A hospital group X-rays standing, sitting and lying patients in small rooms. It needs a motorized U-arm X-ray system: a floor-standing unit whose arm keeps the tube and the flat detector in line, with a separate table that rolls in for lying patients. The concrete floor may be drilled; nothing may hang from walls or ceiling. One radiographer works it beside the patient.

The group runs and repairs its own machines. Its technicians must be able to change every drive motor on site with hand tools, with the arm still on the stand. The arm must not fall if one part of its lift fails, and without power it must be movable by hand. Moves must slow before they reach a person and end on touch. A child's finger must not reach a moving drive (IEC 60601-1, gaps up to 4 mm). Surfaces are wiped daily with disinfectant. This is a middle-priced product.

| Item | Target or limit |
|---|---|
| Yearly number | 120 |
| Height of a horizontal ray | 550 to 1,500 mm |
| Focus to panel | 1,000 to 1,800 mm, to suit the grids in use |
| Ray directions | 25° past vertical to 25° past horizontal |
| Detector tilt | 40° either way |
| Full height change; quarter turn | 20 s each |
| Patient on the table | 2,000 N |
| Table height | up to 800 mm |
| Table top (IEC 60601-2-54) | up to 1.7 mm aluminium equivalent |
| People leaning | 250 N on the detector, 200 N on the tube head's handle |
| Total mass | up to 600 kg |
| Room height | 3.2 m |
| Supply | 230 V single-phase, 1,000 W |
| Must take | tube housing 148 mm in diameter; panel case 460 × 460 × 15 mm |

## Design

**What hangs on the column**

The ray must clear a table 650 mm wide, so it lies 515 mm in front of the arm: 325 mm of table and 190 mm of room. Everything that rises therefore hangs far forward. My mass estimates, still to be weighed, are carriage 49 kg, arm 77, tube slide and head 54 and detector 27: 207 kg in all. People leaning add 450 N.

**Fixed column, rolling table**

A stand on wheels would suit small rooms, but it tips. About the front edge of a 560 × 440 mm base, the arm and both leaning loads give about 1.0 kN m. Column, base, lift drive, cabinet and counterweight, 277 kg at 0.22 m, give back 0.6. So the base takes four M12 floor anchors and only the table rolls.

The column is a 300 × 200 × 5 mm S355 tube. Size 20 profile rails run up its sides, with four blocks. The overhang of about 1.4 kN m, over 290 mm between blocks and two rails, is 2.4 kN a block against 17.8 kN. Rolled tube is not straight enough for such rails, so a jig holds them while 2 mm of epoxy sets behind each.

**How much to balance**

Without a counterweight the lift pulls 2,030 + 450 = 2,480 N. Full balance adds another 110 kg, which takes the product from about 540 kg to 650 and breaks the mass limit. I balance 97 kg with nine steel plates inside the column. That leaves 1,080 N, or 1,530 N with people leaning. A 0.37 kW motor, a 100:1 worm reducer and 110 mm drums give 2,100 N at 79 mm/s.

Two 4 mm ropes carry the carriage. Each breaks at 9.4 kN and carries 1.24 kN, so one alone still has 3.8 times the load. Each pulls through a spring, a load cell and a toothed pawl, which bites the column if its rope slackens. A 150 N m brake on the drum shaft holds 1.8 times the loaded 84 N m if the worm fails. Without power, levers under the column's cap lock both brakes open and a socket winds the motor, 3.5 mm a turn.

**Turning the arm**

The head at 0.88 m less the detector at 0.95 m leaves (47.5 − 25.7) × 9.81 = 214 N m; the arm's own weight adds perhaps 60. A 0.18 kW motor through 300:1 worms and an 18:96 gear pair gives 450 N m at 5°/s. Someone pulling 200 N on the handle at full reach brings the need near 500 N m. That is above the rating but under the 675 N m peak.

One crossed roller bearing carries the arm. Its overhang of 0.9 kN m makes about 14 kN of equivalent load, against 76.8 kN static.

**A drive inside the beam**

The arm is a welded steel box 110 mm thick. A size 30 rail on its face guides the tube head, and a 20 × 10 mm ball screw inside lifts it. The head weighs 530 N, or 730 N with a pull on the handle; the drive gives 1,000 N. A 2 N m brake on the screw itself holds the head's 0.84 N m if the belt breaks.

Without power, a socket winds the screw through a plugged hole in the beam's cap, 10 mm a turn; with the arm upright this takes a step. Both brakes stay closed, so the head can't drop, and they slip under the hand. The motor's 2 N m times 2.5, the screw's 2 and the head's 0.84 make 7.8 N m, or 52 N on a 150 mm ratchet.

The drive must leave the beam somewhere. The 12 mm link would need a slot that fingers enter. A 2.5 mm steel blade passes a 3.8 mm slot instead. The slot interrupts the wall that carries the head's twist, so that wall is 4 mm S355 where the others are 2.5 mm S235.

**One neck for two axes**

Detector tilt and tube swivel use the same aluminium neck, hollow C45 shaft and two 6007 bearings. The detector governs: its weight and 250 N on its front edge put 226 N m at the front bearing, 59 MPa in the 35 mm shaft. The tilt drive gives 12 N m × 5 × 0.9 = 54 N m. Someone leaning on the side edge makes 250 N × 0.295 m = 74 N m, which the self-locking worm must hold. The swivel turns by hand about an axis near the head's centre of gravity; a ball detent marks every 45° and a 16 N m brake holds any angle.

**Detector and table**

The panel lies under an exposure chamber and a moving grid. The grid draws out through a flap, since 1,000 and 1,800 mm need different ones. A carbon sandwich plate on four posts takes the leaning patient.

The table top is 10 mm polycarbonate, equal to 1.4 mm of aluminium, held in extruded side rails. With 2,000 N spread along it, the rails sag about 7 mm between the legs (I about 153,000 mm⁴) and the top another 9 mm across its 510 mm span. The rails start 35 mm above the detector, so 28 mm remain.

**Making 120 a year**

That number pays for jigs but hardly for press tools. Frames and covers are laser-cut, folded or rolled, and welded where they carry load. Shafts and gears are turned and hobbed, and the steel gears' teeth are hardened. Large ABS covers are vacuum-formed, which asks for draft and round edges. The console shell is printed in nylon powder. Only the tube end caps are moulded, for their inner screw bosses. Tube, collimator, panel, grid, rails, bearings, reducers, motors, brakes, sensors, inverters and castors are bought.

**Cables and stopping**

A cabinet on the column's back feeds a floor hose to a junction box on the carriage. From there one hose goes to the arm and one to the tube. Six cables pass the hollow tilt shaft. Four stop buttons open a two-channel relay; it drops two contactors, and all brakes close.

Eight ultrasonic sensors slow and then end a move near the detector's top and sides, the collimator and the tube's right end. A bumper lies under the detector. The load cells end a move when the arm's weight changes by 150 N.

**Assembly and repair**

Rails, counterweight and winch go on the column first. The arm is built up with slide, tilt drive, bearing and carriage, then hoisted by two eyes onto the blocks and hung on its ropes. Tube, detector and wiring follow.

The lift motor is under the head covers. The rotation drive lowers out through the carriage's screwed floor. The slide drive draws out of the beam's end with the arm level, and the tilt motor lies behind a hatch. Each rope's end stop enters its drum through a keyhole, so a rope is changed with the winch in place.

**Check against the brief**

- Yearly number: met by the processes chosen. Price: not costed; quotes are still to be asked for.
- One radiographer beside the patient: met in the layout; a hand control on a 5 m cord works all four motorized axes.
- Ray height: met, 480 to 1,680 mm. Focus to panel: met, 1,000 to 1,800 mm.
- Ray directions: met, 30° past both. Detector tilt: met, 45°.
- Speed: met, 1,200 / 79 = 15 s and 90 / 5 = 18 s, if starting and stopping add under 2 s, which is to be timed.
- Patient load: strength met by calculation for a lying patient (about 28 MPa in the rails). Missed for one sitting on the edge: 2,000 N in the middle of one rail makes 112 MPa, and the 215 MPa of 6063-T6 is 1.9 times that, not the 2.5 of IEC 60601-1. The rails need a stronger section; the sag under a sitting patient is to be tested.
- Table height: met, 700 mm. Table top: met, 1.4 mm.
- Leaning loads: the lift has margin. Rotation and tilt exceed their ratings but not their peaks; holding is to be tested. Tilt's 74 N m lies only 8% under its peak of 80, so the maker must confirm the worm's holding torque, or a stronger gear motor must go in. Missed at the swivel: 200 N on the handle's side makes 200 × 0.22 = 44 N m, and the 16 N m brake slips. A 60 N m brake with a hand release must replace it, in a wider and deeper support.
- Mass: I budget 474 kg, but my estimates add up to about 540 kg. Both are under 600; to be weighed.
- Room height: met. With lift and slide at the top, the tube's axis is at 2,599 mm and its hose loop reaches about 2.9 m.
- Supply: 230 V met. Three axes at full load wouldn't stay under 1,000 W, as 670 W of motors at about 65% efficiency draw 1,030 W. So the controller never runs the lift together with rotation or slide. The lift draws 570 W, the other two 460, and the 24 V supply adds about 400 at most: 970 W in all. With a guessed efficiency, that doesn't yet show the limit kept. This is to be tested, and the lift slowed if it draws more.
- Tube and panel: met; the trunnions are bored 148 mm, and the panel's case is drawn at its full 460 × 460 × 15 mm.
- Motor changes: met in the layout, with conditions. The arm must be propped while the rotation drive is out, since nothing else holds its angle; the ring gear's lock below will hold it. While the tilt motor is out, a 15.8 mm pin from the tool kit goes through the motor plate into the tilt gear. It holds the detector level against its own weight, not a person's, and a slanting detector must be held by hand until it is level. The slide drive needs about 1.1 m free beyond the beam's end, and the head must stand where two plugged holes reach the blade's screws; with a dead motor the screw is wound there by hand, which is to be tested. The small grid motor comes out once the detector's tray, cover and grid frame are off.
- Moving by hand without power: met for the lift and the tube slide; missed for rotation and detector tilt, which cannot be wound. Each needs a winding hexagon, and rotation a hand release for its brake and for the lock below.
- Lift failure: met in the layout by two ropes, pawls and the second brake; the pawls' bite is to be tested. The tube slide and the rotation have no such spare: a single ball nut carries the head, and a single pinion holds the arm's angle. The head needs a safety nut and a longer screw, and the ring gear a sprung toothed lock, pulled out only while the motor turns the arm: 500 N m at the ring's 0.12 m radius puts 4.2 kN on it. Its catch on a swinging arm is to be tested.
- Slowing before contact, and ending on touch: missed for the carriage, the beam, the bow and the tube's left end. Only the load cells guard them, and those feel a vertical push but not a sideways one. Under the detector the bumper ends a move on touch, but nothing slows it first. All these need ultrasonic sensors, and bumpers where there are none; how many is to be worked out.
- Finger gaps: met at the beam slot, 3.8 mm, at the gear guard, 2 mm, and at the carriage. Its air slots are 3.8 mm wide, and more of them make up for the 8 mm that would cool better. Its roof and floor end 5 mm from the column, so rubber lips narrow that gap to 0.5 mm. Its sides stand 33 mm off the column, so rubber strips in front of the rails leave 2 mm. A finger behind the strips meets rails and blocks, but no drive. Missed at the winch, 2.2 m up but open to a climbing child: the head's vents are 6 mm wide, the deck's air slots 10 and its rope slots 12. Vents and air slots must shrink to 3.8 mm, and the rope slots need lips. Cooling is to be tested.
- Disinfectant: the keypad is a closed film; polycarbonate and ABS are to be tested.

**Not yet in the model that follows**

- Before release: safety nut, ring gear lock, swivel brake, hand winding of rotation and tilt, collision guards, stronger table rails, narrower gaps at the winch.

design.py (build123d, millimetres) builds the pieces and their assembly, and ends with product, the parts list, where each made piece names the folder of its shop programs. Its other words: bodies: what moves as one, the first standing still; joins: how the copies of a body hold; joints: a tree, each at 0 in the pose drawn; stops: copies that meet at the end of a range; loops: pins that close a linkage; couples: gears, screws, belts and cables; followers: pushed along until they touch; springs: their two ends; cables: drawn only; order: each copy with the way it comes from, and how far; show: about six seconds of the product at work; stands: false if it is held, hung or bolted down; mounted: what a wall, door or bench holds; along: threaded on before the wire is fixed; carries: the load of its use; yearly: how many are made in a year; spec: the ratings, loads, sizes and flows of such a product; drives: what moves each axis; tools: tool points with their payload. Part 1 of 7:

FILE: design.py
"""Motorized U-arm radiography stand with its mobile table.

x = 0 is the column's middle, y = 0 the arm's front face, z = 0 the floor.
"""

import functools
import math
from collections import namedtuple

from build123d import *


UP, DOWN, LEFT, RIGHT, FRONT, BACK = (0, 0, 1), (0, 0, -1), (-1, 0, 0), (1, 0, 0), (0, -1, 0), (0, 1, 0)
STANDING, HANGING = (Align.CENTER, Align.CENTER, Align.MIN), (Align.CENTER, Align.CENTER, Align.MAX)
CLEAR = {3: 3.4, 4: 4.5, 5: 5.5, 6: 6.6, 8: 9, 10: 11, 12: 13.5}  # clearance holes, ISO 273 medium
LEAD_IN = 0.5  # chamfer on spigots, shaft ends and seats
WELD_PLAY = 0.3  # on a spigot whose seat is bored before its frame is welded
DOWEL_FIT = 0.03  # dowel holes are reamed this much under size
CLINCH_HOLE = 5.4  # for a self-clinching nut M4


def at(x, y, z, way=UP, across=None):
    """A place whose z points along way. Facing FRONT its x and y are the product's x and z; facing RIGHT, its y and z."""
    return Location(Plane((x, y, z), x_dir=across or (BACK if abs(way[0]) > 0.9 else RIGHT), z_dir=way))


def polar(radius, degrees, centre=(0, 0)):
    return centre[0] + radius * math.cos(math.radians(degrees)), centre[1] + radius * math.sin(math.radians(degrees))


def circle_of(diameter, count, first=0):
    return [polar(diameter / 2, first + 360 * k / count) for k in range(count)]


def corners(half_x, half_y, centre=(0, 0)):
    return [(centre[0] + i * half_x, centre[1] + j * half_y) for j in (-1, 1) for i in (-1, 1)]


def paired(*spots):
    return [(side * x, y) for x, y in spots for side in (-1, 1)]


def row(first, pitch, count):
    return [first + k * pitch for k in range(count)]


def block_holes(guide):
    return sorted(set(corners(guide.along / 2, guide.across / 2)))


def brake_screws(brake):
    return circle_of(brake.circle, 3, 90)


def walk(start, heading, moves):
    """Where a course ends, and its heading there. A number runs straight; (radius, degrees) turns, left if positive."""
    for move in moves:
        if isinstance(move, tuple):
            side = math.copysign(90, move[1])
            centre, heading = polar(move[0], heading + side, start), heading + move[1]
            start = polar(move[0], heading - side, centre)
        else:
            start = polar(move, heading, start)
    return start, heading


# ---- Axes and the lengths between them
HUB_Z = 1510  # arm rotation axis
OVERTRAVEL = 10  # lift and slide have so much way past their working ends, through their limit switches to their buffers
LIFT_RANGE = (480 - HUB_Z - OVERTRAVEL, 1680 - HUB_Z + OVERTRAVEL)
TURN_RANGE = (-30, 120)
TILT_Z = 560  # detector tilt axis
TILT_LIMIT = 45
TUBE_Z, SWIVEL_DROP = 1865, 32  # the tube's axis; the head swivels so far under it, about its centre of gravity
SWIVEL_Z = TUBE_Z - SWIVEL_DROP
SWIVEL_LIMIT = 92  # the stops lie just past the last detents
RAY_Y = -515  # the central ray
PANEL_TOP = 589
SID = TUBE_Z - 20 - PANEL_TOP  # the focus lies 20 under the tube's axis
SLIDE_RANGE = (1000 - SID - OVERTRAVEL, 1800 - SID + OVERTRAVEL)

# ---- Column
COLUMN_W, COLUMN_D, COLUMN_WALL, COLUMN_R = 300, 200, 5, 10  # box tube
COLUMN_FRONT, COLUMN_TOP = 340, 2185
COLUMN_Y, COLUMN_BACK = COLUMN_FRONT + COLUMN_D / 2, COLUMN_FRONT + COLUMN_D
BASE_W, BASE_D, BASE_T = 560, 440, 12
ANCHORS = corners(BASE_W / 2 - 40, BASE_D / 2 - 40)  # for M12 floor anchors
Guide = namedtuple("Guide", "width height waist pitch screw hole head sink top gap block length steel along across deep")
GUIDE_20 = Guide(20, 17.5, 14.6, 60, 5, 6, 9.5, 8.5, 30, 4.6, 44, 77.5, 50.5, 36, 32, 6)  # ISO 12090 profile rail, size 20
GUIDE_30 = Guide(28, 26, 20.5, 80, 8, 9, 14, 12, 45, 6, 60, 97.4, 70, 40, 40, 10)  # ISO 12090 profile rail, size 30
SHORT_30 = GUIDE_30._replace(length=75.3, steel=48, along=0)  # its short block, with one row of holes
LIFT_RAIL_L, LIFT_RAIL_Y, LIFT_RAIL_Z = 1660, COLUMN_FRONT + 35, 1100
LIFT_RAIL_HOLES = row(20 - LIFT_RAIL_L / 2, GUIDE_20.pitch, 28)
RAIL_BED = 2  # a jig holds both rails straight and parallel while a bed of epoxy hardens between them and the rolled tube
LIFT_BLOCK_Z = 145  # either side of the hub
CARRIAGE_H = 380
BUFFER_D, BUFFER_H = 30, 30
STOP_LEG, STOP_T, STOP_L, STOP_OUT, STOP_HOLES = 70, 7, 110, 42, 28  # angle bar
STOPS_Z = (HUB_Z + LIFT_RANGE[0] - CARRIAGE_H / 2 - BUFFER_H, HUB_Z + LIFT_RANGE[1] + CARRIAGE_H / 2 + BUFFER_H)
SWITCH_D, SWITCH_L, SWITCH_GAP = 12, 50, 2  # inductive switches M12 x 1, which their flags pass sideways
HALL_L, MAGNET_T = 44, 5  # Hall switches M12 x 1, which meet their magnets head on and stand back further than the buffers give
SHORT_HALL_L = 30  # the slide's upper one leaves its lead room to bend under the beam's cap
LIFT_MAGNET_D, LIFT_SENSE, SLIDE_MAGNET_D, SLIDE_SENSE = 22, 19.5, 15, 9  # the gaps at the buffers; each switch trips 7 earlier
COLUMN_WAYS = ((1085, 24), (215, 12))  # cable holes in the back wall: height, diameter
FOOT_WAY_Z = 165  # the lower limit switch's lead

# ---- Column head and winch
FLANGE_W, FLANGE_D, FLANGE_T = 352, 230, 10
DECK_Z, DECK_T = COLUMN_TOP + FLANGE_T, 8
DECK_TOP = DECK_Z + DECK_T
DECK_SCREWS = corners(164, 55)
DECK_WAY, DECK_WAY_D, SWITCH_WAY, SWITCH_WAY_D = (110, COLUMN_FRONT + 165), 28, (135, COLUMN_FRONT - 74), 12
HAND_HOLE, HAND_HOLE_W, HAND_HOLE_D = (-25, COLUMN_FRONT + 148), 200, 80  # with the carriage down, it reaches the counterweight's rope ends
HEAD_W, HEAD_D, HEAD_R, HEAD_Y = 396, 494, 25, 477
HEAD_SHEET, HEAD_BOTTOM, CAP_Z, CAP_H, CAP_EDGE = 1.2, 2183, 2422, 40, 12
HEAD_SCREW_Y = 60  # from the seam between the two covers
FORM_DRAFT, CAP_WALL, CAP_CROWN = 3, 3, 0.1  # a formed sheet stays a little thicker on its crown
CAP_POSTS, POST_AF = paired((100, -217), (165, 210)), 12
CAP_POST_L = CAP_Z + CAP_H - CAP_WALL - DECK_TOP
WormBox = namedtuple("WormBox", "half low high thick offset flange reach")
BOX_63, BOX_50, BOX_30 = WormBox(72, 70, 102, 103, 63, 105, 95), WormBox(60, 60, 84, 89, 50, 60, 94), WormBox(40, 40, 57, 56, 30, 90, 55)
Motor = namedtuple("Motor", "body length flange shaft box_top")
MOTOR_71, MOTOR_63 = Motor(140, 263, 105, 14, 112), Motor(122, 210, 90, 11, 104)  # IEC 71 and 63, flange B14, with brake
WINCH_Y, WINCH_FOOT = COLUMN_FRONT + 5, 30
WINCH_Z = DECK_TOP + WINCH_FOOT + BOX_63.low
WINCH_SCREWS = corners(62, 72)
SHAFT_D, SLEEVE_D, SLEEVE_OUT = 25, 40, 4.5  # the reducers' hollow output shafts
KEY_W, KEY_H, KEY_SUNK, KEY_ROOM = 8, 7, 4, 3.3  # DIN 6885 A
CLIP_T, CLIP_GROOVE, CLIP_SLOT = 1.2, 23.9, 1.3  # DIN 471 25 x 1.2
ROPE_D, ROPE_X, ROPE_LAY, DRUM_PITCH = 4, 85, 4.4, 110  # 7 x 19 steel rope, 9.4 kN
ROPE_TURNS = (5, 2.5)  # of a carriage rope and a counterweight rope, which share one groove; two turns of each never leave it
GROOVE_FLOOR, GROOVE_H, GROOVE_ANGLE = 2.3, 1.4, 60
DRUM_X, DRUM_W, DRUM_FLANGE, DRUM_CHEEK = BOX_63.thick / 2 + SLEEVE_OUT, 56, 124, 2
DRUM_L, DRUM_ROOT = DRUM_W - 2 * DRUM_CHEEK, DRUM_PITCH - ROPE_D
ROPE_ENDS = [DRUM_L / 2 + side * (sum(ROPE_TURNS) + 0.5) * ROPE_LAY / 2 for side in (-1, 1)]
ROPE_END_R, ROPE_POCKET, ROPE_STOP_D, ROPE_STOP_L = 34, 24, 8.5, 8  # each rope ends in a swaged stop, which lies in a pocket under the groove
ROPE_WAY, ENTRY_D, ENTRY_OFFSET, ENTRY_FLOOR, WAY_FLOOR = 4.5, 10, 10, 29, 42  # a keyhole takes the stop from outside; the rope pulls away from its entry
Brake = namedtuple("Brake", "d length circle screw seat flange disc bore key room hub hub_l")  # spring-applied brakes, with DIN 6885 keyways
DRUM_BRAKE = Brake(190, 72, 170, 8, 57, 1.5, 11, SHAFT_D, KEY_W, KEY_ROOM, 48, 40)  # 150 N m, against 59 of the arm and 84 with both rated loads on it
SWIVEL_BRAKE, SCREW_BRAKE = Brake(128, 50, 112, 6, 40, 1.5, 9, 20, 6, 2.8, 34, 20), Brake(76, 37, 66, 4, 31, 5, 5.5, 10, 3, 1.4, 18, 14)
DRUM_BRAKE_X, DRUM_BRAKE_PLATE = -122, 8
DRUM_SHAFT_X, BRAKE_KEY = (DRUM_BRAKE_X - DRUM_BRAKE.hub_l, 126), (DRUM_BRAKE_X - 20.5, 36)
# Without power, the lift is wound by hand: a lever on each brake locks it open, and a socket goes through the rear cover onto the motor's shaft
LEVER_W, LEVER_T, LEVER_GAP, LEVER_PIN, LEVER_SWING = 12, 4, 3, 8, 8
DRUM_LEVER_Z, DRUM_LEVER_L, MOTOR_LEVER_Z, MOTOR_LEVER_L, WINDING_AF, KEY_HOLE = 30, 140, 178, 120, 10, 16
DRUM_KEYS = ((-DRUM_X - DRUM_W / 2, 32), (0, 50), (DRUM_X + DRUM_W / 2, 32))  # middle, length
POT_D, POT_L, POT_BUSH, POT_SHAFT, POT_GAP, POT_SHEET = 22, 19, 9, 17, 10, 2  # five-turn potentiometer
POT_BORE, POT_SUNK, POT_GRUB = 6.1, 9, 4  # the holes for its 6 mm shaft, and their set screws
LIFT_POT_X = DRUM_SHAFT_X[1] + POT_GAP
LIFT_POT_SCREWS = [(LIFT_POT_X + 16, WINCH_Y + y) for y in (-20, 20)]

# ---- Counterweight
WEIGHT_W, WEIGHT_D, WEIGHT_T, WEIGHTS = 266, 100, 50, 9
WEIGHT_Y, WEIGHT_Z = WINCH_Y + DRUM_PITCH / 2, 500
WEIGHT_GUIDE_T, WEIGHT_PLAY, WEIGHT_YOKE_T, TIE_X, TIE_L = 10, 4, 20, 40, 530
WEIGHT_YOKE_Z = WEIGHT_Z + 2 * WEIGHT_GUIDE_T + WEIGHTS * WEIGHT_T
TERMINAL_L, YOKE_STUD, YOKE_STUD_OUT = 40, 25, 10

# ---- Lift carriage and rotation drive
ARM_D, ARM_SHEET = 110, 2.5
HUB_RING_D, HUB_RING_BORE, HUB_RING_T, HUB_PLATE_T, HUB_PLATE_TOP = 210, 170, 12, 6, 150
TURN_MODULE, RING_TEETH, PINION_TEETH, RING_W, RING_RECESS, RING_BORE = 2.5, 96, 18, 28, 3, 160
RING_Y = ARM_D + HUB_RING_T
SLEW_BORE, SLEW_D, SLEW_W, SLEW_SPLIT, SLEW_SINK = 90, 210, 25, 147.5, 8.6  # crossed roller bearing
SLEW_INNER, SLEW_OUTER = circle_of(112, 12), circle_of(187, 12)
SLEW_SEAT = SLEW_D + 0.04  # the ring gear's ground recess
SLEW_Y = RING_Y + RING_W - RING_RECESS
COLLAR_D, COLLAR_L, HUB_BORE, TURN_BACKLASH = 134, 16, 76, 0.15
PLATE_Y, PLATE_T, SIDE_T, SHELF_T = SLEW_Y + SLEW_W + COLLAR_L, 12, 6, 6
PLATE_BACK = PLATE_Y + PLATE_T
SHIM_T = 1  # one shim is picked for each block, to suit the carriage as it is welded
SIDE_X = COLUMN_W / 2 + RAIL_BED + GUIDE_20.top + SHIM_T
CARRIAGE_W, SIDE_END, SHELF_END = 2 * (SIDE_X + SIDE_T), 472, COLUMN_FRONT - 5
BLOCK_HOLE, EYE_X, EYE_STUD = 6, 60, 13  # the blocks find their rails in wide holes; the arm is hoisted by two eyes
BLOCK_SCREWS = [spot for z in (-LIFT_BLOCK_Z, LIFT_BLOCK_Z) for spot in corners(GUIDE_20.across / 2, GUIDE_20.along / 2, (LIFT_RAIL_Y - PLATE_BACK, z))]
PINION_ANGLE = 58 * 360 / RING_TEETH
PINION = polar(TURN_MODULE * (RING_TEETH + PINION_TEETH) / 2, PINION_ANGLE)
TURN_BOX_Y, TURN_PILOT, TURN_BOX_SCREWS = PLATE_BACK + BOX_50.thick / 2, 70, paired((45, 45), (45, -72))
PINION_NECK, PINION_END, TURN_KEY = 34, 302, 50
DROP_W, TONGUE_TOP = PINION_NECK + 2, PINION[1] - TURN_PILOT / 2 - 1  # the drive is lowered out through this slot, which a tongue on the floor closes
TURN_POT_Y, TURN_POT_FEET = PINION_END + POT_GAP, 42
GUARD_D, GUARD_Y, GUARD_WALL, GUARD_HOLE, GUARD_POST_D = 354, ARM_D + HUB_PLATE_T + 2, 2.5, HUB_RING_D + 10, 16
GUARD_GAP, GUARD_POST_L, GUARD_POST_R, SKIRT_SCREW_Z = 0.5, 26, 165.1, 20  # the guard is in halves, which draw off upward and downward
GUARD_ANGLES = [half + angle for half in (0, 180) for angle in (6, 90, 174)]
GUARD_SCREWS = [polar(GUARD_POST_R, angle) for angle in GUARD_ANGLES]
FINGER_ANGLE, FINGER_T, FINGER_W, FINGER_SPAN = 105, 6, 30, (99, 148)  # the finger that trips the switches and meets the hard stops
FINGER_SCREWS = SLEW_OUTER[3:5]
TURN_STOP_D, TRIP, OVERRUN = 16, 1, 3  # a switch trips, and a hard stop meets, so many degrees past the range's end
TURN_SWITCHES, TURN_STOPS = [[polar(radius, FINGER_ANGLE - end - math.copysign(past + math.degrees(math.asin(reach / radius)), end)) for end in TURN_RANGE]
                             for radius, reach, past in ((140, FINGER_W / 2, TRIP), (118, (FINGER_W + TURN_STOP_D) / 2, OVERRUN))]
SHELF_Z = CARRIAGE_H / 2 - SHELF_T
LIP_SPAN, LIP_T, LIP_GAP = (-16, 8), 3, 0.5  # rubber lips on roof and floor keep fingers out; their span is from the column's face
SIDE_LIP_SPAN, SIDE_LIP_W = (-4, 11), SIDE_X - COLUMN_W / 2 - 2  # and so do rubber strips down both sides, in front of the rails' blocks
LID_T, LID_SCREWS = 8, row(-150, 100, 4)  # the carriage's floor comes off, to reach or change the rotation's drive, switches and potentiometer
PAWL_T, LUG_T, PAWL_PLAY, CATCH_PIN = 20, 8, 1.25, 10  # fall catch; its spots are from the column's face and the hub
CATCH_PIVOT, CATCH_SWITCH, CATCH_SPRING, PAWL_BACK = (-30, 160), (-88, 146), (-88, 163), 176
CAM_R, CAM_DROP, CAM_ANGLE, CAM_STEP, CAM_TEETH, CAM_GULLET = 32, 31, 22, 8, 3, 2.5  # the teeth lie on a spiral, so each in its turn props at CAM_ANGLE
CATCH_TURN = round(CAM_DROP - math.degrees(math.acos(-CATCH_PIVOT[0] / CAM_R)), 1)
ROPE_U = WINCH_Y - DRUM_PITCH / 2 - COLUMN_FRONT
CATCH_GRIP = PAWL_T + 2 * PAWL_PLAY + 2 * LUG_T
CATCH_END_PLAY, LUG_TABS, LUG_TAB_W = 1.5, (-89, -27), 20  # the lugs' tabs stand in slots of the roof
SPRING_D, SPRING_WIRE, SPRING_COILS, SPRING_FREE, SPRING_SEAT = 10, 1.2, 12, 46, 2
SPRING_L = SHELF_Z + SPRING_SEAT - CATCH_SPRING[1]
HANGER_W, HANGER_H, HANGER_WALL, HANGER_L, HANGER_SPACER = 60, 120, 5, 30, 30  # each rope pulls on its pawl through a spring, which shares the load out
ROPE_SPRING_D, ROPE_SPRING_L, ROPE_SPRING_FREE = 25, 56, 64  # ISO 10243 die spring
LOAD_CELL_D, LOAD_CELL_H = 25, 10  # under each spring, it weighs all that hangs on the rope
STUD_L, STUD_OUT, NUT_8 = 110, 20, 6.8  # a nut and a lock nut on the stud trim the rope's length

# ---- Junction box and hoses
JUNCTION_W, JUNCTION_H, JUNCTION_R, JUNCTION_Z, JUNCTION_SHEET, JUNCTION_FLANGE = 110, 150, 28, 1498, 2, 26
JUNCTION_Y = (PLATE_BACK + 4, SIDE_END - 2)
JUNCTION_SCREWS = [(y, z) for y in (230, 425) for z in (-JUNCTION_H / 2 - JUNCTION_FLANGE + 8, JUNCTION_H / 2 + JUNCTION_FLANGE - 8)]
JUNCTION_WINDOW, JUNCTION_LID, JUNCTION_LID_SCREWS = (208, 76), (244, 92), corners(113, 28)  # in its outer wall
JUNCTION_WAY, JUNCTION_WAY_D, JUNCTION_STRIP, CARRIAGE_EARTH = (270, 1490), 40, (327, 1540), (365, 1470)  # the hole into the carriage, the terminal strip and the earth screw
Hose = namedtuple("Hose", "d thread collar")
THICK_HOSE, THIN_HOSE = Hose(65, 63, 76), Hose(52, 50, 62)
FITTING_L, FITTING_NECK = 30, 12
HOSE_X, HOSE_Y = 232, (241, 316, 422)  # arm hose, tube hose, floor hose
ARM_HOSE = (ARM_D / 2, 1562)

# ---- Sickle arm: its outline runs anticlockwise from the beam's top left corner, about the hub
BEAM_W, BEAM_TOP, SHOULDER_TOP, SHOULDER_BOTTOM, TIP_R = 236, 2520 - HUB_Z, 38, -165, 80
TIP = (0, TILT_Z - HUB_Z)
EASE = 5  # flat between two rolled arcs
LEFT_WALL = ((-BEAM_W / 2, BEAM_TOP), -90, [BEAM_TOP - SHOULDER_TOP - 25, (25, -90), 147])
OUTER_BOW = [12, (165, 66), EASE, (960, 47), EASE, (310, 67)]
OUTER_BOW[4] += (walk(*walk(*LEFT_WALL), OUTER_BOW)[0][1] - TIP[1] + TIP_R) / math.sin(math.radians(67))
OUTER_RIM = (*walk(*LEFT_WALL), [*OUTER_BOW, -60 - walk(*walk(*LEFT_WALL), OUTER_BOW)[0][0]])
INNER_BOW, INNER_START, ROOT_R = [(200, -66), EASE, (820, -40), EASE, (85, -74), 15], -295, 55
LEG_END = tuple(Vector(INNER_START, SHOULDER_BOTTOM) - Vector(walk((0, 0), 180, INNER_BOW)[0]))[:2]
NAPE_R = 40
NAPE = math.degrees(math.acos((LEG_END[1] + NAPE_R - TIP[1]) / math.hypot(TIP_R + NAPE_R, EASE)) - math.atan2(EASE, TIP_R + NAPE_R))
TIP_RIM = (*walk(*OUTER_RIM), [60, (TIP_R, 180 + NAPE), EASE, (NAPE_R, -NAPE), 15])
INNER_RIM = (*walk(*TIP_RIM), [walk(*TIP_RIM)[0][0] - LEG_END[0], *INNER_BOW])
RIGHT_WALL = (*walk(*INNER_RIM), [BEAM_W / 2 - ROOT_R - INNER_START, (ROOT_R, 90), BEAM_TOP - SHOULDER_BOTTOM - ROOT_R])
ARM_ROOM = ARM_D - 2 * ARM_SHEET
RIGHT_SHEET = 4  # the right wall leads the tube head's twist round the ends of the blade's slot
BEAM_INSIDE, SHOULDER_INSIDE = (ARM_SHEET - BEAM_W / 2, BEAM_W / 2 - RIGHT_SHEET), (SHOULDER_BOTTOM + RIGHT_SHEET, SHOULDER_TOP - ARM_SHEET)
ROOT_RIB_X, BOW_RIB, BOW_RIB_L, RIB_WAY_D = -150, (-481.3, -455), 107.5, 56
RAIL_L, RAIL_Z = 1000, 1940
RAIL_HOLES = row(20 - RAIL_L / 2, GUIDE_30.pitch, 13)
SPINE_W, SPINE_T, LADDER_T, LADDER_WINDOW, LADDER_PITCH = 25, 10, 4, (80, 85), 155
ARM_TIE, ARM_TIE_D = (BEAM_INSIDE[1] - 12.5, ARM_D / 2, 1505), 21  # the tie that holds the arm hose's cables off the belt
HATCH, HATCH_W, HATCH_H, COVER_SHEET = (-255, -63), 130, 110, 1.5
HATCH_SCREWS = corners(HATCH_W / 2 + 8, HATCH_H / 2 - 10)
BELT_HATCH_X, BELT_HATCH_L, BELT_HATCH_W = -40, 162, 86  # in the beam's lower end, under the belt, the screw's brake and the motor's screws
BELT_HATCH_SCREWS = corners(BELT_HATCH_L / 2 + 10, BELT_HATCH_W / 2 - 13)
ARM_EARTH_Z, MOTOR_PLUG, MOTOR_PLUG_L, MOTOR_PLUG_H = 1375, (-20, 1400), 30, 11.5  # both are reached through that hatch
TIP_SCREWS = [(-100, 26), (-100, -71), (-247, -8)]  # about the tilt axis
BEAM_CAP_SCREWS, BEAM_CAP_DOWN = (-70, 70), 13

# ---- Tube slide but for its rail
SLIDER_Z = RAIL_Z - sum(SLIDE_RANGE) / 2
SLIDE_BLOCKS = ((SHORT_30, SLIDER_Z - 49), (GUIDE_30, SLIDER_Z + 38))
SLIDER_X, SLIDER_SPAN, SLIDER_T = (-108, BEAM_W / 2 + 3), (SLIDER_Z - 95, SWIVEL_Z + 104), 12
SLIDER_SCREWS = [(x, z - SWIVEL_Z + along) for guide, z in SLIDE_BLOCKS for along, x in block_holes(guide)]
SCREW_X, SCREW_Y, SCREW_D, SCREW_LEAD, JOURNAL = 50, 53, 20, 10, 15
BELT_PITCH, BELT_W, BELT_TEETH, PULLEY_TEETH, BELT_SPAN = 5, 15, 75, (16, 40), 115.92  # HTD 5M, 375 long
SLIDE_MOTOR_X, SLIDE_MOTOR_W, SLIDE_MOTOR_L, SLIDE_MOTOR_SCREWS = SCREW_X - BELT_SPAN, 90, 180, corners(36.8, 36.8)
BED_T, BED_FOOT, BED_HEAD, BED_BACK = 5, 1554, 2490, ARM_D - ARM_SHEET
BED_FRONT, BELT_SET = ARM_SHEET + LADDER_T + 1.5, 1.5  # the motor shifts BELT_SET either way to tension the belt
MOTOR_WASHER_T = 3  # heavy washers bridge the motor's wide holes
BED_SCREWS = [(-90, 1730), (65, 1730), (12, 2090), (82, 2090), (12, 2440), (82, 2440)]
BED_HOLE, SUPPORT_HOLE, LINK_HOLE = 7, 6.6, 8  # bed, floating support and link are tightened in wide holes, with the nut run to either end
PULLEY_Z, PULLEY_L, PULLEY_HUB = BED_FOOT - 44, 28, 8
END_FLANGE, END_SCREWS, FIXED_L, FLOATING_L, BUMPER_L = 52, corners(19, 19), 22, 9, 14
FIXED_SINK = 5.5  # its screws lie sunk, clear of the nut's
BRAKE_POSTS, BRAKE_POST_L, BRAKE_PLATE_T = [(22, -38), (-22, 38)], 40, 4  # the screw has a brake of its own, under its pulley
SCREW_BRAKE_Z = -BED_T - BRAKE_POST_L - BRAKE_PLATE_T
NUT_Z = BED_FOOT + FIXED_L + BUMPER_L + 30 - SLIDE_RANGE[0]  # middle of the nut's block
NUT_D, NUT_L, NUT_FLANGE, NUT_SCREWS = 36, 57, 10, [polar(23.5, a) for a in (45, 135, 225, 315)]
NUT_BLOCK_X, NUT_BLOCK_Y, NUT_BLOCK_H = (-2, 110), (30, 95), 40
SLIDE_SWITCH, WIRE_SPOT, WIRE_BOX_H, WIRE_SCREWS = (8, 84), (4, 42), 32, [(0, -10), (0, 20)]
LINK_T, LINK_SCREWS, LINK_KNEE = 12, row(-115, 50, 4), 15  # behind its knee the link stays over 25 from the hose's cuff
BLADE_T, SLOT_W, SLOT_END = 2.5, 3.8, 4  # the drive passes the wall as a blade, in a slot under the 4 that IEC 60601-1 table 20 allows for a child's finger
BLADE_X, BLADE_SPAN, BLADE_Y = (74, SLIDER_X[1] + LINK_T - 4), (2, LINK_SCREWS[-1] + 13), SCREW_Y - BLADE_T / 2
BLADE_SCREWS = [(93, z) for z in (-11, 11)]  # a key reaches them through two plugged holes in the rear cheek

# ---- Neck: one bearing housing and one hollow shaft serve the detector tilt and the tube swivel
NECK_D, NECK_L, NECK_PILOT, NECK_BORE = 96, 243, 68, 54
NECK_PLAY = 0.1  # on its spigot
NECK_SCREWS = circle_of(82, 6, 30)
BALL_BORE, BALL_D, BALL_W = 35, 62, 14  # bearing 6007-2RS
NECK_GAP, NECK_PLATE, SPIGOT_L = 1.5, 10, 4
SHAFT_COLLAR, SHAFT_COLLAR_L, SHAFT_PILOT, SHAFT_BORE, SHAFT_SCREWS = 60, 24, 26, 19.5, circle_of(47, 4)
FRONT_SEAT, WHEEL_HUB_L, WHEEL_W, LOCK_L, NECK_KEY = SHAFT_COLLAR_L + 2, 16, 15, 8, 25
WHEEL_BORE = BALL_BORE + 0.04  # slides over the neck's shaft
WHEEL_Z = NECK_GAP + NECK_L + SPIGOT_L  # along the shaft, from the plate that it carries
LOCK_Z = WHEEL_Z + WHEEL_HUB_L + WHEEL_W
NECK_KEY_Z, STOP_PIN_D, STOP_PIN_OUT = (WHEEL_Z + LOCK_Z) / 2 - 1, 8, 8
NECK_KEY_W, NECK_KEY_H, NECK_KEY_SUNK = 10, 8, 5  # DIN 6885 A
SPACER_D, SPACER_WALL, SPACER_L = 40, 2, WHEEL_Z - FRONT_SEAT - 2 * BALL_W  # it leads the nut's force past the balls, and is faced to suit its housing
CROSS_PIN_D, CROSS_PIN_L, CROSS_PIN_Z = 6, 32, WHEEL_Z + WHEEL_HUB_L / 2  # the wheel's hub covers it
STUB_D, STUB_SEAT_L = 20, 46  # the bored seat of the swivel brake's stub

# ---- Detector tilt drive, about the tilt axis
TILT_MODULE, TILT_TEETH, TILT_BACKLASH = 1.5, 90, 0.1
TILT_SHAFT, TILT_HUB_L, TILT_KEYWAY = 12, 7.5, (4, 1.8)
POT_HUB_D, POT_HUB_L, POT_PINION_W = 18, 5.5, 8
TILT_ANGLES = (208, 180)
TILT_PINION, TILT_POT = [polar(TILT_MODULE * (TILT_TEETH + PINION_TEETH) / 2, a) for a in TILT_ANGLES]
TILT_POSTS, TILT_POST_L, TILT_PLATE_T = [(-116, 9), (-116, -54)], 25, 6
TILT_DOWELS, TILT_DOWEL_D, TILT_PILOT, TILT_WASHER_T = [(-100, 10), (-100, -55)], 6, 32, 2  # dowels and pilot fix the gears' centres
TILT_PLATE_Y = ARM_SHEET + NECK_PLATE + TILT_POST_L
TILT_BOX_Y, TILT_BOX, TILT_BOX_SCREWS = TILT_PLATE_Y + TILT_PLATE_T, 52, [(-19, -16), (19, -16), (19, 17)]
TILT_PIN_D, TILT_PIN_R, TILT_PIN_ANGLE, TILT_FLAG_D, TILT_FLAG_R, TILT_FLAG_ANGLE = 10, 54, -40, 16, 46, 80
TILT_SWITCHES = [polar(TILT_FLAG_R, TILT_FLAG_ANGLE + side * (TILT_LIMIT + math.degrees(TILT_FLAG_D / 2 / TILT_FLAG_R))) for side in (-1, 1)]

# ---- Detector, about the central ray
DETECTOR_W, DETECTOR_D, DETECTOR_R, DETECTOR_EDGE = 590, 560, 26, 14
DETECTOR_SEAM, DETECTOR_TOP, DETECTOR_DRAFT = 512, 630, 3
DETECTOR_WALL, TRAY_WALL, TRAY_INSET = 2.4, 2.6, 4
YOKE_Y, YOKE_W, YOKE_H = -NECK_L - NECK_GAP, 340, 94
BEARER_X, BEARER_W, BEARER_H, BEARER_L, THIN_TUBE = 140, 40, 60, 515, 2
PANEL_W, PANEL_T, PANEL_SCREWS = 460, 15, corners(205, 205)  # 17 x 17 inch panel in an ISO 4090 cassette case
FLOOR_T = 3
FLOOR_Z = PANEL_TOP - PANEL_T - FLOOR_T
COVER_POSTS, COVER_POST_D, TRAY_POST_L = corners(253, 252), 14, 80
FACE_PLATE, FACE_PLATE_T = (548, 519), 10  # it lies on the posts and bears the cover's top
CHAMBER_T, CHAMBER_EAR_T, CHAMBER_SCREWS, CHAMBER_WAY, CHAMBER_WAY_D = 6, 2, corners(60, 240), (20, 244), 14  # the exposure control's ionisation chamber
DETECTOR_BOTTOM = FLOOR_Z - TRAY_POST_L - TRAY_WALL
# The grid's strips run along x, square to the tilt axis, and it swings along y. It draws out through a flap on the left, to be changed for the other distance or left out
GRID_Z, GRID_FRAME_T, GRID_FRAME, GRID_EAR = 597, 3, (489.6, 488), (278, -74, 45)  # the ear's end and its two edges
GRID_WINDOW = (436, 448)  # it leaves the panel's 432 x 432 free through the whole stroke
GRID_GUIDES, GRID_GUIDE_W, GRID_GUIDE_L, GRID_GUIDE_HOLES = corners(247, 155), 20, 130, paired((45, 4))
GRID_GUIDE_SCREWS = [(x + math.copysign(out, x), y + along) for x, y in GRID_GUIDES for along, out in GRID_GUIDE_HOLES]
GRID_SPAN, GRID_W, GRID_T, GRID_RISE, GRID_END_H, GRID_PULL = (-270, 239), 456, 2, 6, 8, 540  # its grip stays inside the cover
GRID_RAIL_Y, GRID_RAIL_L, GRID_RAIL_H, GRID_RAIL_HOLES = GRID_W / 2 + 0.3, 460, 12, paired((170, 4.5))
GRID_SCREWS = [(x, side * (GRID_RAIL_Y + out)) for side in (-1, 1) for x, out in GRID_RAIL_HOLES]
GRID_CATCH, GRID_CATCH_HOLES = (GRID_SPAN[1], -46), [(7.4, -17.5), (7.4, 17.5)]
GRID_SLOT_Z, GRID_SLOT_H, GRID_SLOT_X, GRID_SLOT_RUN, GRID_SLOT_D = 598.5, 27, -310, 384, 100  # in the cover's left wall, with a disc cutter's round ends
SEAL_L, SEAL_H, SEAL_W, SEAL_T, FLAP_TOP = 488, 36, 4, 2, 21  # a magnetic seal round that slot holds the flap shut; a fingertip lifts its top edge
HINGE_L, HINGE_Y, HINGE_D, HINGE_LEAF, HINGE_T, KNUCKLES, FLAP_FOOT, FLAP_OPEN = 480, -28.5, 4, 9.5, 1, 24, 2.3, 168
CRANK_X, CRANK_THROW, CRANK_Z, CRANK_D, CRANK_L, CRANK_BORE, GRID_MOTOR_SCREWS = 260, 6, 578, 24, 13, 4.02, (-15, 15)
GRID_SWITCH = (262, GRID_EAR[2])  # the ear's edge passes it at mid-stroke, where the grid is fastest

# ---- Collision sensors: ultrasonic ones look up from the detector's corners and to both its sides, ahead of the collimator and past the tube's end; a bumper lies under the tray
SONAR_L, SONAR_HOLE, TOP_SONARS, SIDE_SONAR = 70, 14, corners(268, 243), (264, -55)
END_SONAR, RAY_SONAR_Z, RAY_SONAR_LEAN = (120, 35), -229, 20  # on the cradle's back; on the collimator's back, level with its underside and leaning toward the ray
SONAR_SHEET, SONAR_H, SONAR_OUT, SONAR_FEET = 2, 20, 25, [(-14, -12), (-14, 12)]
TRAY_BUMPER, BUMPER_PRESS, TRAY_WAY = (480, 460, 30), 0.3, (200, 0)  # the foam is pressed on
DETECTOR_STOP, DETECTOR_STOP_HOLE = (90, 542), 22.5  # a stop button in the cover's right wall, beside the patient in every pose

# ---- Tube head, about the tube's middle
SUPPORT_Y, SUPPORT_W, SUPPORT_WALL, SUPPORT_L, SUPPORT_FOOT_T = -GUIDE_30.top - SLIDER_T, 160, 4, 82, 8
SUPPORT_SCREWS = corners(92, 92)
SUPPORT_NOSE = SUPPORT_Y - SUPPORT_FOOT_T - SUPPORT_L - NECK_PLATE
DETENT_D, DETENT_HOLE, DETENTS = 124, 6.1, (0, 45, 90, 135, 180)  # the hand feels these angles; the brake holds any
PLUNGER_L, PLUNGER_BALL, PLUNGER_GAP, PLUNGER_RANGE = 26, 8, 0.3, (-0.7, 1.7)
PLUNGER_HOLE, SUPPORT_WAY_X, SUPPORT_WAY_D = 13, -50, 12  # the plunger is set to the disc in a wide hole, between two nuts
SWIVEL_PIN = polar(52, -90)
SWIVEL_STOPS = paired(polar(52, SWIVEL_LIMIT - 90 + 2 * math.degrees(math.asin(STOP_PIN_D / 2 / 52))))
PLUNGER_Y = SUPPORT_NOSE + SPIGOT_L + WHEEL_HUB_L + WHEEL_W / 2
CRADLE_Y, CRADLE_W, CRADLE_SPAN, CRADLE_T = SUPPORT_NOSE - NECK_L - NECK_GAP, 250, (-85, 85), 12
CRADLE_EARTH = (10, 62)
STUB_SPAN, STUB_KEY, STUB_KEY_SUNK = (WHEEL_Z - 4, SUPPORT_Y - CRADLE_Y - 2), 16, 3.5  # along the neck shaft, on to the brake
STUB_KEY_Z = STUB_SPAN[1] - 2 - STUB_KEY / 2
TUBE_D, TUBE_L, END_CAP_D, END_CAP_L, END_CAP_WALL = 148, 456, 142, 27, 3
HORN_X, HORN_Z, HORN_D, HORN_Y = 162, 40, 90, (-72, 80)
PLUG_D, PLUG_Y, PLUG_Z = 28, 37, 117  # the high-voltage plugs' elbows
PORT_D, PORT_Z, PORT_SCREWS = 116, -80, circle_of(84, 4, 45)  # the collimator's face lies 60 from the focus, on four M6
TRUNNION_X, TRUNNION_T, TRUNNION_EAR, TRUNNION_FOOT, TRUNNION_FRONT, TRUNNION_SPLIT = 80, 20, 90, 45, 85, 1
PORT_RING_D, PORT_RING_L, PORT_BORE = 110, 16, 60
COLLIMATOR_W, COLLIMATOR_D, COLLIMATOR_H, COLLIMATOR_TOP, COLLIMATOR_Y = 208, 196, 142, -115, -2
COLLIMATOR_BACK, COLLIMATOR_TURN = COLLIMATOR_Y + COLLIMATOR_D / 2, 45  # it turns either way in its collar, under the cradle
THROAT_D = 64  # through collar and case; it passes the corners of a field of 440 x 440 at 1,000
KNOB_D, KNOB_X, KNOB_Z, KNOB_SWEEP = 40, 66, -165, 140
HOSE_BRACKET_X, HOSE_BRACKET_W, HOSE_BRACKET_T, HOSE_BRACKET_SCREWS = -55, 92, 3, [(-80, 73), (-30, 73)]
HOSE_BRACKET = ((CRADLE_Y - RAY_Y + HOSE_BRACKET_T, 62), 90, [58, (2 * HOSE_BRACKET_T, 45), 96])

# ---- Console and loop handle: their right halves run clockwise from the top
CONSOLE_D, CONSOLE_WALL, CONSOLE_RIM, BRACKET_T = 75, 3, 9, 5
CONSOLE_Y = RAY_Y - TRUNNION_FRONT - BRACKET_T
CONSOLE = ((0, 122), 0, [(750, -9), (58, -92), 108, (50, -87)])
CONSOLE[2].append((walk(*CONSOLE)[0][0] / math.sin(math.radians(8)), 8))
CONSOLE_SCREWS, BRACKET_SCREWS, CONSOLE_WAY, CONSOLE_WAY_D = paired((128, 93), (103, -85)), corners(TRUNNION_X, 50), (0, 95), 22
STOP_WELL, STOP_WELL_W, STOP_WELL_D = (-70, 89, 33), 80, 68  # the stop button stands in a pocket in the console's top, with 20 for a finger on either side
FACE_Z, KEYPAD_T, KEY_RISE, KEY_SLOPE = CONSOLE_D - 2.5, 0.3, 0.8, 30
SCREEN_W, SCREEN_H, SCREEN_Z = 168, 102, 16
ROUND_KEYS, ROUND_KEY = paired((126, 45), (122, 20.5), (117, -4), (110, -28)), (25, 19)
SQUARE_KEYS, SQUARE_KEY_W = paired((27, -57)), 19
TACT_H = 17  # each switch ends just under its key
KEY_BOARD_Z, BOARD_T, KEY_PLUGS = 56, 1.6, ((0, 68), (50, 68), (-28, 72), (78, 68), (92, 68))
KEY_BOARD, KEY_BOARD_SCREWS = [(-122, -70), (122, -70), (141, 50), (141, 79), (100, 84), (-100, 84), (-141, 79), (-141, 50)], [*paired((122, 71), (96, -58)), (0, -58), (25, 78)]
HANDLE_D, HANDLE_WALL, HANDLE_Z = 25, 1.5, 110
HANDLE = ((0, 154), 0, [17, (540, -8), 40, (105, -95), 102, (70, -83), 78, (300, 6)])
HANDLE[2].append(walk(*HANDLE)[0][0])
STRAP, STRAP_W, STRAP_LEAN = walk(*HANDLE[:2], [*HANDLE[2][:4], 68]), 44, 67

# ---- Cabinet on the column's back
CABINET_W, CABINET_D, CABINET_H, CABINET_Z, CHASSIS_T = 290, 150, 940, 650, 2
CABINET_SCREWS = [(side * (CABINET_W / 2 - 13), z) for side in (-1, 1) for z in (-420, 0, 420)]
COVER_WASHER_T = 1  # serrated washers bite through the cover's paint and earth it
Device = namedtuple("Device", "w h d spots")
INVERTER, SUPPLY = Device(68, 118, 108, [(-85, 980), (0, 980), (85, 980)]), Device(215, 115, 30, [(0, 620)])
BREAKER, FILTER, CONTACTOR = Device(36, 80, 70, [(-95, 460)]), Device(60, 80, 40, [(-20, 460)]), Device(45, 78, 80, [(45, 460), (95, 460)])
SAFETY_RELAY, SENSOR_BOX = Device(22.5, 99, 114, [(105, 745)]), Device(26, 126, 20, [(-233.5, 110)])  # the box lies under the detector's floor, beside the panel
TERMINALS, EARTH, SWITCH_KNOB_D = Device(200, 26, 22, [(0, 345)]), (-40, 296), 40
STRIP_SCREWS = [(JUNCTION_STRIP[0], JUNCTION_STRIP[1] + side * (TERMINALS.h / 2 + 7)) for side in (-1, 1)]
DEVICE_SCREWS = [(x, z + side * (unit.h / 2 + 7)) for unit in (INVERTER, SUPPLY, BREAKER, FILTER, CONTACTOR, SAFETY_RELAY, TERMINALS) for x, z in unit.spots for side in (-1, 1)]
SENSOR_BOX_SCREWS = [(x, y + side * (SENSOR_BOX.h / 2 + 7)) for x, y in SENSOR_BOX.spots for side in (-1, 1)]
CONTROL_BOARD, CONTROL_Z, ARM_BOARD, STANDOFF_L = (180, 120), 795, (110, 80), 10
CONTROL_SCREWS = [(side * (CONTROL_BOARD[0] / 2 - 6), end * (CONTROL_BOARD[1] / 2 - 6)) for side in (-1, 0, 1) for end in (-1, 1)]
ARM_BOARD_SCREWS = corners(ARM_BOARD[0] / 2 - 6, ARM_BOARD[1] / 2 - 6)
CONTROL_PLUGS = {"supply": (68, -50), "field": (-36, -50), "brakes": (22, -50), "inverters": [(52, 50), (40, 50), (30, 50)], "lift pot": (-20, 50), "lift high": (-30, 50), "stop": (-70, 50),
                 "load cells": (-72, -50), "workstation": (68, 38), "generator": (70, 50), "hand control": (80, 20)}
ARM_PLUGS = {"hose": (40, 15), "slide low": (25, 15), "slide high": (10, 15), "draw wire": (-5, 11), "sensors": (2, -7),
             **{name: (x, -22) for name, x in zip(("tilt motor", "tilt pot", "tilt left", "tilt right", "panel", "grid motor"), row(-35, 15, 6))}}
CABINET_Y, CABINET_HOSE_Z, MAINS_Z, STOP_BUTTON_Z = COLUMN_BACK + 85, 255, 380, 850
HAND_CONTROL, HAND_CONTROL_Z, CORD_Z = (64, 210, 34), 820, 335  # the hand control is parked on the cabinet's cover
HAND_MAGNET_D, HAND_MAGNETS = 30, [(0, -60), (0, 60)]

# ---- Table, about its own middle
TABLE_X, TABLE_L, TABLE_W, TABLE_H = -58, 2000, 650, 700
EDGE_W, EDGE_H, END_BAR_W, CORNER_T, TOP_T, TOP_Z, TOP_GRIP = 70, 35, 34, 5, 10, 679, 12  # the top equals 1.4 mm of aluminium, under the 1.7 of IEC 60601-2-54
EDGE_WEB, EDGE_PORT_Z, END_BAR_PORT = 47, 675, 15  # the solid web that takes the screws
LEG_X, LEG_W, LEG_D, LEG_Y, LEG_SHEET = 898, 40, 130, 240, 1.5
BRIDGE_Y, BRIDGE_Z, NOSE_R, ARCH_R, SEAT_T = 295, 595, 35, 60, 6
SEAT_Z = TABLE_H - EDGE_H - SEAT_T
SEAT_SCREWS = corners(LEG_W / 2 + 11, TABLE_W / 2 - EDGE_WEB)
CASTOR_H, CASTOR_Y, CASTOR_TRAIL, WHEEL_D, PAD_T = 128, 280, 36, 100, 12
FOOT_W, FOOT_WALL, FOOT_L, TIE_W, TIE_H, TIE_Y = 60, 3, 630, 60, 40, 175
FOOT_TOP = CASTOR_H + PAD_T + FOOT_W

# ================================================================ Sketches that several pieces use
def course(start, heading, moves, inset=0):
    """The edges of a course of lines and tangent arcs, shifted to its left by inset."""
    edges = []
    for move in moves:
        half = (move[0], move[1] / 2) if isinstance(move, tuple) else move / 2
        spots = [polar(inset, way + 90, spot) for spot, way in ((start, heading), walk(start, heading, [half]), walk(start, heading, [move]))]
        edges.append(Edge.make_three_point_arc(*spots) if isinstance(move, tuple) else Edge.make_line(spots[0], spots[2]))
        start, heading = walk(start, heading, [move])
    return edges


def band(start, heading, moves, thickness, inset=0):
    """The section of a bent sheet that lies to the left of a course."""
    near, far = course(start, heading, moves, inset), course(start, heading, moves, inset + thickness)
    with BuildSketch() as section:
        make_face([*near, *far, Edge.make_line(near[0] @ 0, far[0] @ 0), Edge.make_line(near[-1] @ 1, far[-1] @ 1)])
    return section.sketch


def channel(width, legs, radius, thickness):
    """The section of a U with its back on y = 0 and these outside sizes."""
    return band((-width / 2, legs), -90, [legs - radius, (radius, 90), width - 2 * radius, (radius, 90), legs - radius], thickness)


def box_tube(width, height, wall):
    with BuildSketch() as section:
        RectangleRounded(width, height, 2 * wall)
        RectangleRounded(width - 2 * wall, height - 2 * wall, wall, mode=Mode.SUBTRACT)
    return section.sketch


def stepped(*steps, bore=0, start=0):
    """The half section of a round piece: (diameter, z where it ends), from the bottom up."""
    spots = [(bore / 2, start)]
    for diameter, end in steps:
        spots += [(diameter / 2, spots[-1][1]), (diameter / 2, end)]
    with BuildSketch(Plane.XZ) as half:
        Polygon(*spots, (bore / 2, steps[-1][1]), align=None)
    return half.sketch


def rims(part, *rings):
    """The round edges about the z axis that have these diameters and heights."""
    return [edge for edge in part.edges().filter_by(GeomType.CIRCLE) for diameter, z in rings
            if abs(edge.radius - diameter / 2) < 0.001 and (edge.arc_center - Vector(0, 0, z)).length < 0.001]


def teeth(module, count, backlash):
    """An involute spur gear of 20 degrees, with a tooth on the x axis."""
    pitch = module * count / 2
    base, root, tip = pitch * math.cos(math.radians(20)), pitch - 1.25 * module, pitch + module
    involute = lambda r: math.tan(math.acos(min(base / r, 1))) - math.acos(min(base / r, 1))
    half = lambda r: math.degrees((math.pi * module - 2 * backlash) / (4 * pitch) + involute(pitch) - involute(r))
    flank, edges = (max(base, root), pitch, tip), []
    for middle in row(0, 360 / count, count):
        for side in (-1, 1):
            edges.append(Edge.make_three_point_arc(*[polar(r, middle + side * half(r)) for r in flank]))
            if base > root:
                edges.append(Edge.make_line(*[polar(r, middle + side * half(base)) for r in (root, base)]))
        edges.append(Edge.make_line(*[polar(tip, middle + side * half(tip)) for side in (-1, 1)]))
        edges.append(Edge.make_line(polar(root, middle + half(root)), polar(root, middle + 360 / count - half(root))))
    return Face(Wire(edges))


def hub_keyway(bore, width=KEY_W, room=KEY_ROOM):
    with BuildSketch() as keyway:
        Rectangle(bore / 2 + room, width, align=(Align.MIN, Align.CENTER))
    return keyway.sketch


def shaft_keyway(diameter, z, length, width=KEY_W, sunk=KEY_SUNK):
    """A key's seat, sketched on its floor, on the +x side of a shaft."""
    with BuildSketch(Plane((diameter / 2 - sunk, 0, z), x_dir=UP, z_dir=RIGHT)) as seat:
        SlotOverall(length, width)
    return seat.sketch


def drafted(width, depth, radius, height, edge, draft, inset=0):
    """The outside of a vacuum-formed shell, open at z = 0; inset gives its inside."""
    lean = height * math.tan(math.radians(draft))
    with BuildPart() as shell:
        with BuildSketch():
            RectangleRounded(width - 2 * inset, depth - 2 * inset, radius - inset)
        extrude(amount=height - inset, taper=draft)
        fillet(shell.faces().sort_by(Axis.Z)[-1].edges(), min(edge, radius - lean - 1) - inset)
    return shell.part


def dome(diameter, height, edge, draft, inset=0):
    """The same for a round shell."""
    with BuildPart() as shell:
        Cone(diameter / 2 - inset, diameter / 2 - inset - (height - inset) * math.tan(math.radians(draft)), height - inset, align=STANDING)
        fillet(shell.faces().sort_by(Axis.Z)[-1].edges(), edge - inset)
    return shell.part


# ================================================================ Column
def make_base_plate():
    with BuildPart() as plate:
        with BuildSketch():
            RectangleRounded(BASE_W, BASE_D, 30)
            RectangleRounded(COLUMN_W - 40, COLUMN_D - 40, 20, mode=Mode.SUBTRACT)
            with Locations(ANCHORS):
                Circle(7, mode=Mode.SUBTRACT)
        extrude(amount=BASE_T)
    return plate.part


def make_column():
    with BuildPart() as column:
        with BuildSketch(Plane.XY.offset(BASE_T)):
            RectangleRounded(COLUMN_W, COLUMN_D, COLUMN_R)
            RectangleRounded(COLUMN_W - 2 * COLUMN_WALL, COLUMN_D - 2 * COLUMN_WALL, COLUMN_R - COLUMN_WALL, mode=Mode.SUBTRACT)
        extrude(amount=COLUMN_TOP - BASE_T)
        with Locations([at(0, LIFT_RAIL_Y - COLUMN_Y, LIFT_RAIL_Z + z, RIGHT) for z in LIFT_RAIL_HOLES]):
            Hole(GUIDE_20.screw / 2, COLUMN_W)
        with Locations([at(x, COLUMN_D / 2, z, BACK) for x, z in DEVICE_SCREWS]):
            Hole(2, 2 * COLUMN_WALL)
        with Locations(at(EARTH[0], COLUMN_D / 2, EARTH[1], BACK)):
            Hole(2.5, 2 * COLUMN_WALL)
        for z, diameter in COLUMN_WAYS:
            with Locations(at(0, COLUMN_D / 2, z, BACK)):
                Hole(diameter / 2, 2 * COLUMN_WALL)
        with Locations(at(STOP_HOLES, -COLUMN_D / 2, FOOT_WAY_Z, FRONT)):
            Hole(COLUMN_WAYS[1][1] / 2, 2 * COLUMN_WALL)
    return column.part


def make_rail_bed():
    with BuildPart() as bed:
        Box(LIFT_RAIL_L, GUIDE_20.width, RAIL_BED, align=HANGING)
        with Locations([(x, 0) for x in LIFT_RAIL_HOLES]):
            Hole(GUIDE_20.hole / 2)
    return bed.part


def make_column_flange():
    with BuildPart() as flange:
        with BuildSketch():
            RectangleRounded(FLANGE_W, FLANGE_D, 15)
            RectangleRounded(COLUMN_W - 2 * COLUMN_WALL, COLUMN_D - 2 * COLUMN_WALL, COLUMN_R - COLUMN_WALL, mode=Mode.SUBTRACT)
        extrude(amount=FLANGE_T)
        with Locations(DECK_SCREWS):
            Hole(4)
    return flange.part


def make_lift_stop():
    """An angle with a buffer and a limit switch. The column's face is y = 0, and the carriage comes from below."""
    with BuildPart() as stop:
        with BuildSketch(Plane.YZ):
            Polygon((0, 0), (0, STOP_LEG), (-STOP_T, STOP_LEG), (-STOP_T, STOP_T), (-STOP_LEG, STOP_T), (-STOP_LEG, 0), align=None)
        extrude(amount=STOP_L / 2, both=True)
        with Locations((STOP_HOLES, -STOP_OUT)):
            Hole(4)
        with Locations((-STOP_HOLES, -STOP_OUT)):
            Hole(SWITCH_D / 2)
    return stop.part


HEAD_SCREWS = [at(side * HEAD_W / 2, -HEAD_SCREW_Y, 0, (side, 0, 0)) for side in (-1, 1)] + [at(0, -HEAD_D / 2, 0, FRONT)]
HEAD_HALVES = [at(0, HEAD_Y, DECK_Z + DECK_T / 2, UP, across) for across in (RIGHT, LEFT)]
WINDING_HOLE = at(0, -HEAD_D / 2, WINCH_Z + BOX_63.offset - DECK_Z - DECK_T / 2, FRONT)


def make_deck():
    """It carries the winch. Its origin is the head's middle."""
    with BuildPart() as deck:
        with BuildSketch():
            RectangleRounded(HEAD_W - 2 * HEAD_SHEET, HEAD_D - 2 * HEAD_SHEET, HEAD_R - HEAD_SHEET)
            with Locations([(x, y - HEAD_Y) for x, y in corners(ROPE_X - 3, DRUM_PITCH / 2, (0, WINCH_Y))]):
                SlotOverall(44, 12, mode=Mode.SUBTRACT)
            with Locations([(x, COLUMN_Y - HEAD_Y + y) for x, y in DECK_SCREWS]):
                Circle(CLEAR[8] / 2, mode=Mode.SUBTRACT)
            with Locations(CAP_POSTS):
                Circle(CLEAR[6] / 2, mode=Mode.SUBTRACT)
            with Locations((DECK_WAY[0], DECK_WAY[1] - HEAD_Y)):
                Circle(DECK_WAY_D / 2, mode=Mode.SUBTRACT)
            with Locations((SWITCH_WAY[0], SWITCH_WAY[1] - HEAD_Y)):
                Circle(SWITCH_WAY_D / 2, mode=Mode.SUBTRACT)
            with Locations((HAND_HOLE[0], HAND_HOLE[1] - HEAD_Y)):
                RectangleRounded(HAND_HOLE_W, HAND_HOLE_D, 20, mode=Mode.SUBTRACT)
            with Locations((0, 150)), GridLocations(24, 1, 11, 1):  # air for the motor
                SlotOverall(110, 10, rotation=90, mode=Mode.SUBTRACT)
        extrude(amount=DECK_T)
        with Locations([(x, WINCH_Y - HEAD_Y + y) for x, y in WINCH_SCREWS]):
            Hole(4)
        with Locations([(x, y - HEAD_Y) for x, y in LIFT_POT_SCREWS]):
            Hole(2)
        with Locations([Location((0, 0, DECK_T / 2), (0, 0, turn)) * place for turn in (0, 180) for place in HEAD_SCREWS]):
            Hole(2, HEAD_SHEET + 12)
    return deck.part


def head_cover(vents):
    with BuildPart() as cover:
        with BuildSketch(Plane((0, -HEAD_D / 2, HEAD_BOTTOM - DECK_Z - DECK_T / 2))):
            add(channel(HEAD_W, HEAD_D / 2 - 0.5, HEAD_R, HEAD_SHEET))
        extrude(amount=CAP_Z - HEAD_BOTTOM - 0.4)
        with Locations(HEAD_SCREWS):
            Hole(CLEAR[4] / 2, 3)
        if vents:
            with BuildSketch(Plane(at(0, -HEAD_D / 2, 140, FRONT))):
                with GridLocations(120, 14, 2, 8):
                    SlotOverall(76, 6)
            extrude(amount=-HEAD_SHEET, mode=Mode.SUBTRACT)
            with Locations(WINDING_HOLE):
                Hole(KEY_HOLE / 2, 3)
    return cover.part


def make_front_head_cover():
    return head_cover(vents=False)


def make_rear_head_cover():
    return head_cover(vents=True)


CAP_SHAPE = (HEAD_W, HEAD_D, HEAD_R, CAP_H, CAP_EDGE, FORM_DRAFT)


def make_column_cap():
    with BuildPart() as cap:
        add(drafted(*CAP_SHAPE))
        add(drafted(*CAP_SHAPE, CAP_WALL), mode=Mode.SUBTRACT)
        with Locations(CAP_POSTS):
            Hole(CLEAR[6] / 2)
    return cap.part


def make_cap_post():
    with BuildPart() as post:
        with BuildSketch():
            RegularPolygon(POST_AF / 2, 6, major_radius=False)
        extrude(amount=CAP_POST_L)
        with Locations((0, 0, 0), (0, 0, CAP_POST_L)):
            Hole(3, 18)
    return post.part


def make_drum_shaft():
    with BuildPart() as shaft:
        clip = DRUM_X + DRUM_W
        revolve(stepped((SHAFT_D - 0.03, -clip - CLIP_SLOT), (CLIP_GROOVE, -clip), (SHAFT_D - 0.03, clip), (CLIP_GROOVE, clip + CLIP_SLOT),
                        (SHAFT_D - 0.03, DRUM_SHAFT_X[1]), start=DRUM_SHAFT_X[0]), Axis.Z)
        chamfer(rims(shaft, *[(SHAFT_D - 0.03, z) for z in DRUM_SHAFT_X]), LEAD_IN)
        for z, length in (*DRUM_KEYS, BRAKE_KEY):
            extrude(shaft_keyway(SHAFT_D, z, length), KEY_H, mode=Mode.SUBTRACT)
        with Locations((0, 0, DRUM_SHAFT_X[1])):  # for the potentiometer's shaft
            Hole(POT_BORE / 2, POT_SUNK)
        with Locations(at(SHAFT_D / 2, 0, DRUM_SHAFT_X[1] - POT_GRUB, RIGHT)):
            Hole(2, SHAFT_D / 2)
    return shaft.part


def plain_drum():
    with BuildPart() as drum:
        revolve(stepped((DRUM_ROOT + 2 * GROOVE_H, DRUM_L), bore=SHAFT_D), Axis.Z)
        chamfer(rims(drum, (SHAFT_D, 0), (SHAFT_D, DRUM_L)), LEAD_IN)
        extrude(hub_keyway(SHAFT_D), DRUM_L, mode=Mode.SUBTRACT)
        with Locations((-ROPE_END_R, 0, 0), (-ROPE_END_R, 0, DRUM_L)):
            Hole(ROPE_POCKET / 2, ROPE_ENDS[0] + ROPE_STOP_D)
        with Locations([at(-DRUM_PITCH / 2, 0, z, LEFT) for z in ROPE_ENDS]):
            Hole(ROPE_WAY / 2, DRUM_PITCH / 2 - ROPE_END_R)
    return drum.part


GROOVE_START, ENTRIES = ROPE_ENDS[0] - 2.5 * ROPE_LAY, list(zip((ENTRY_OFFSET, -ENTRY_OFFSET), ROPE_ENDS))
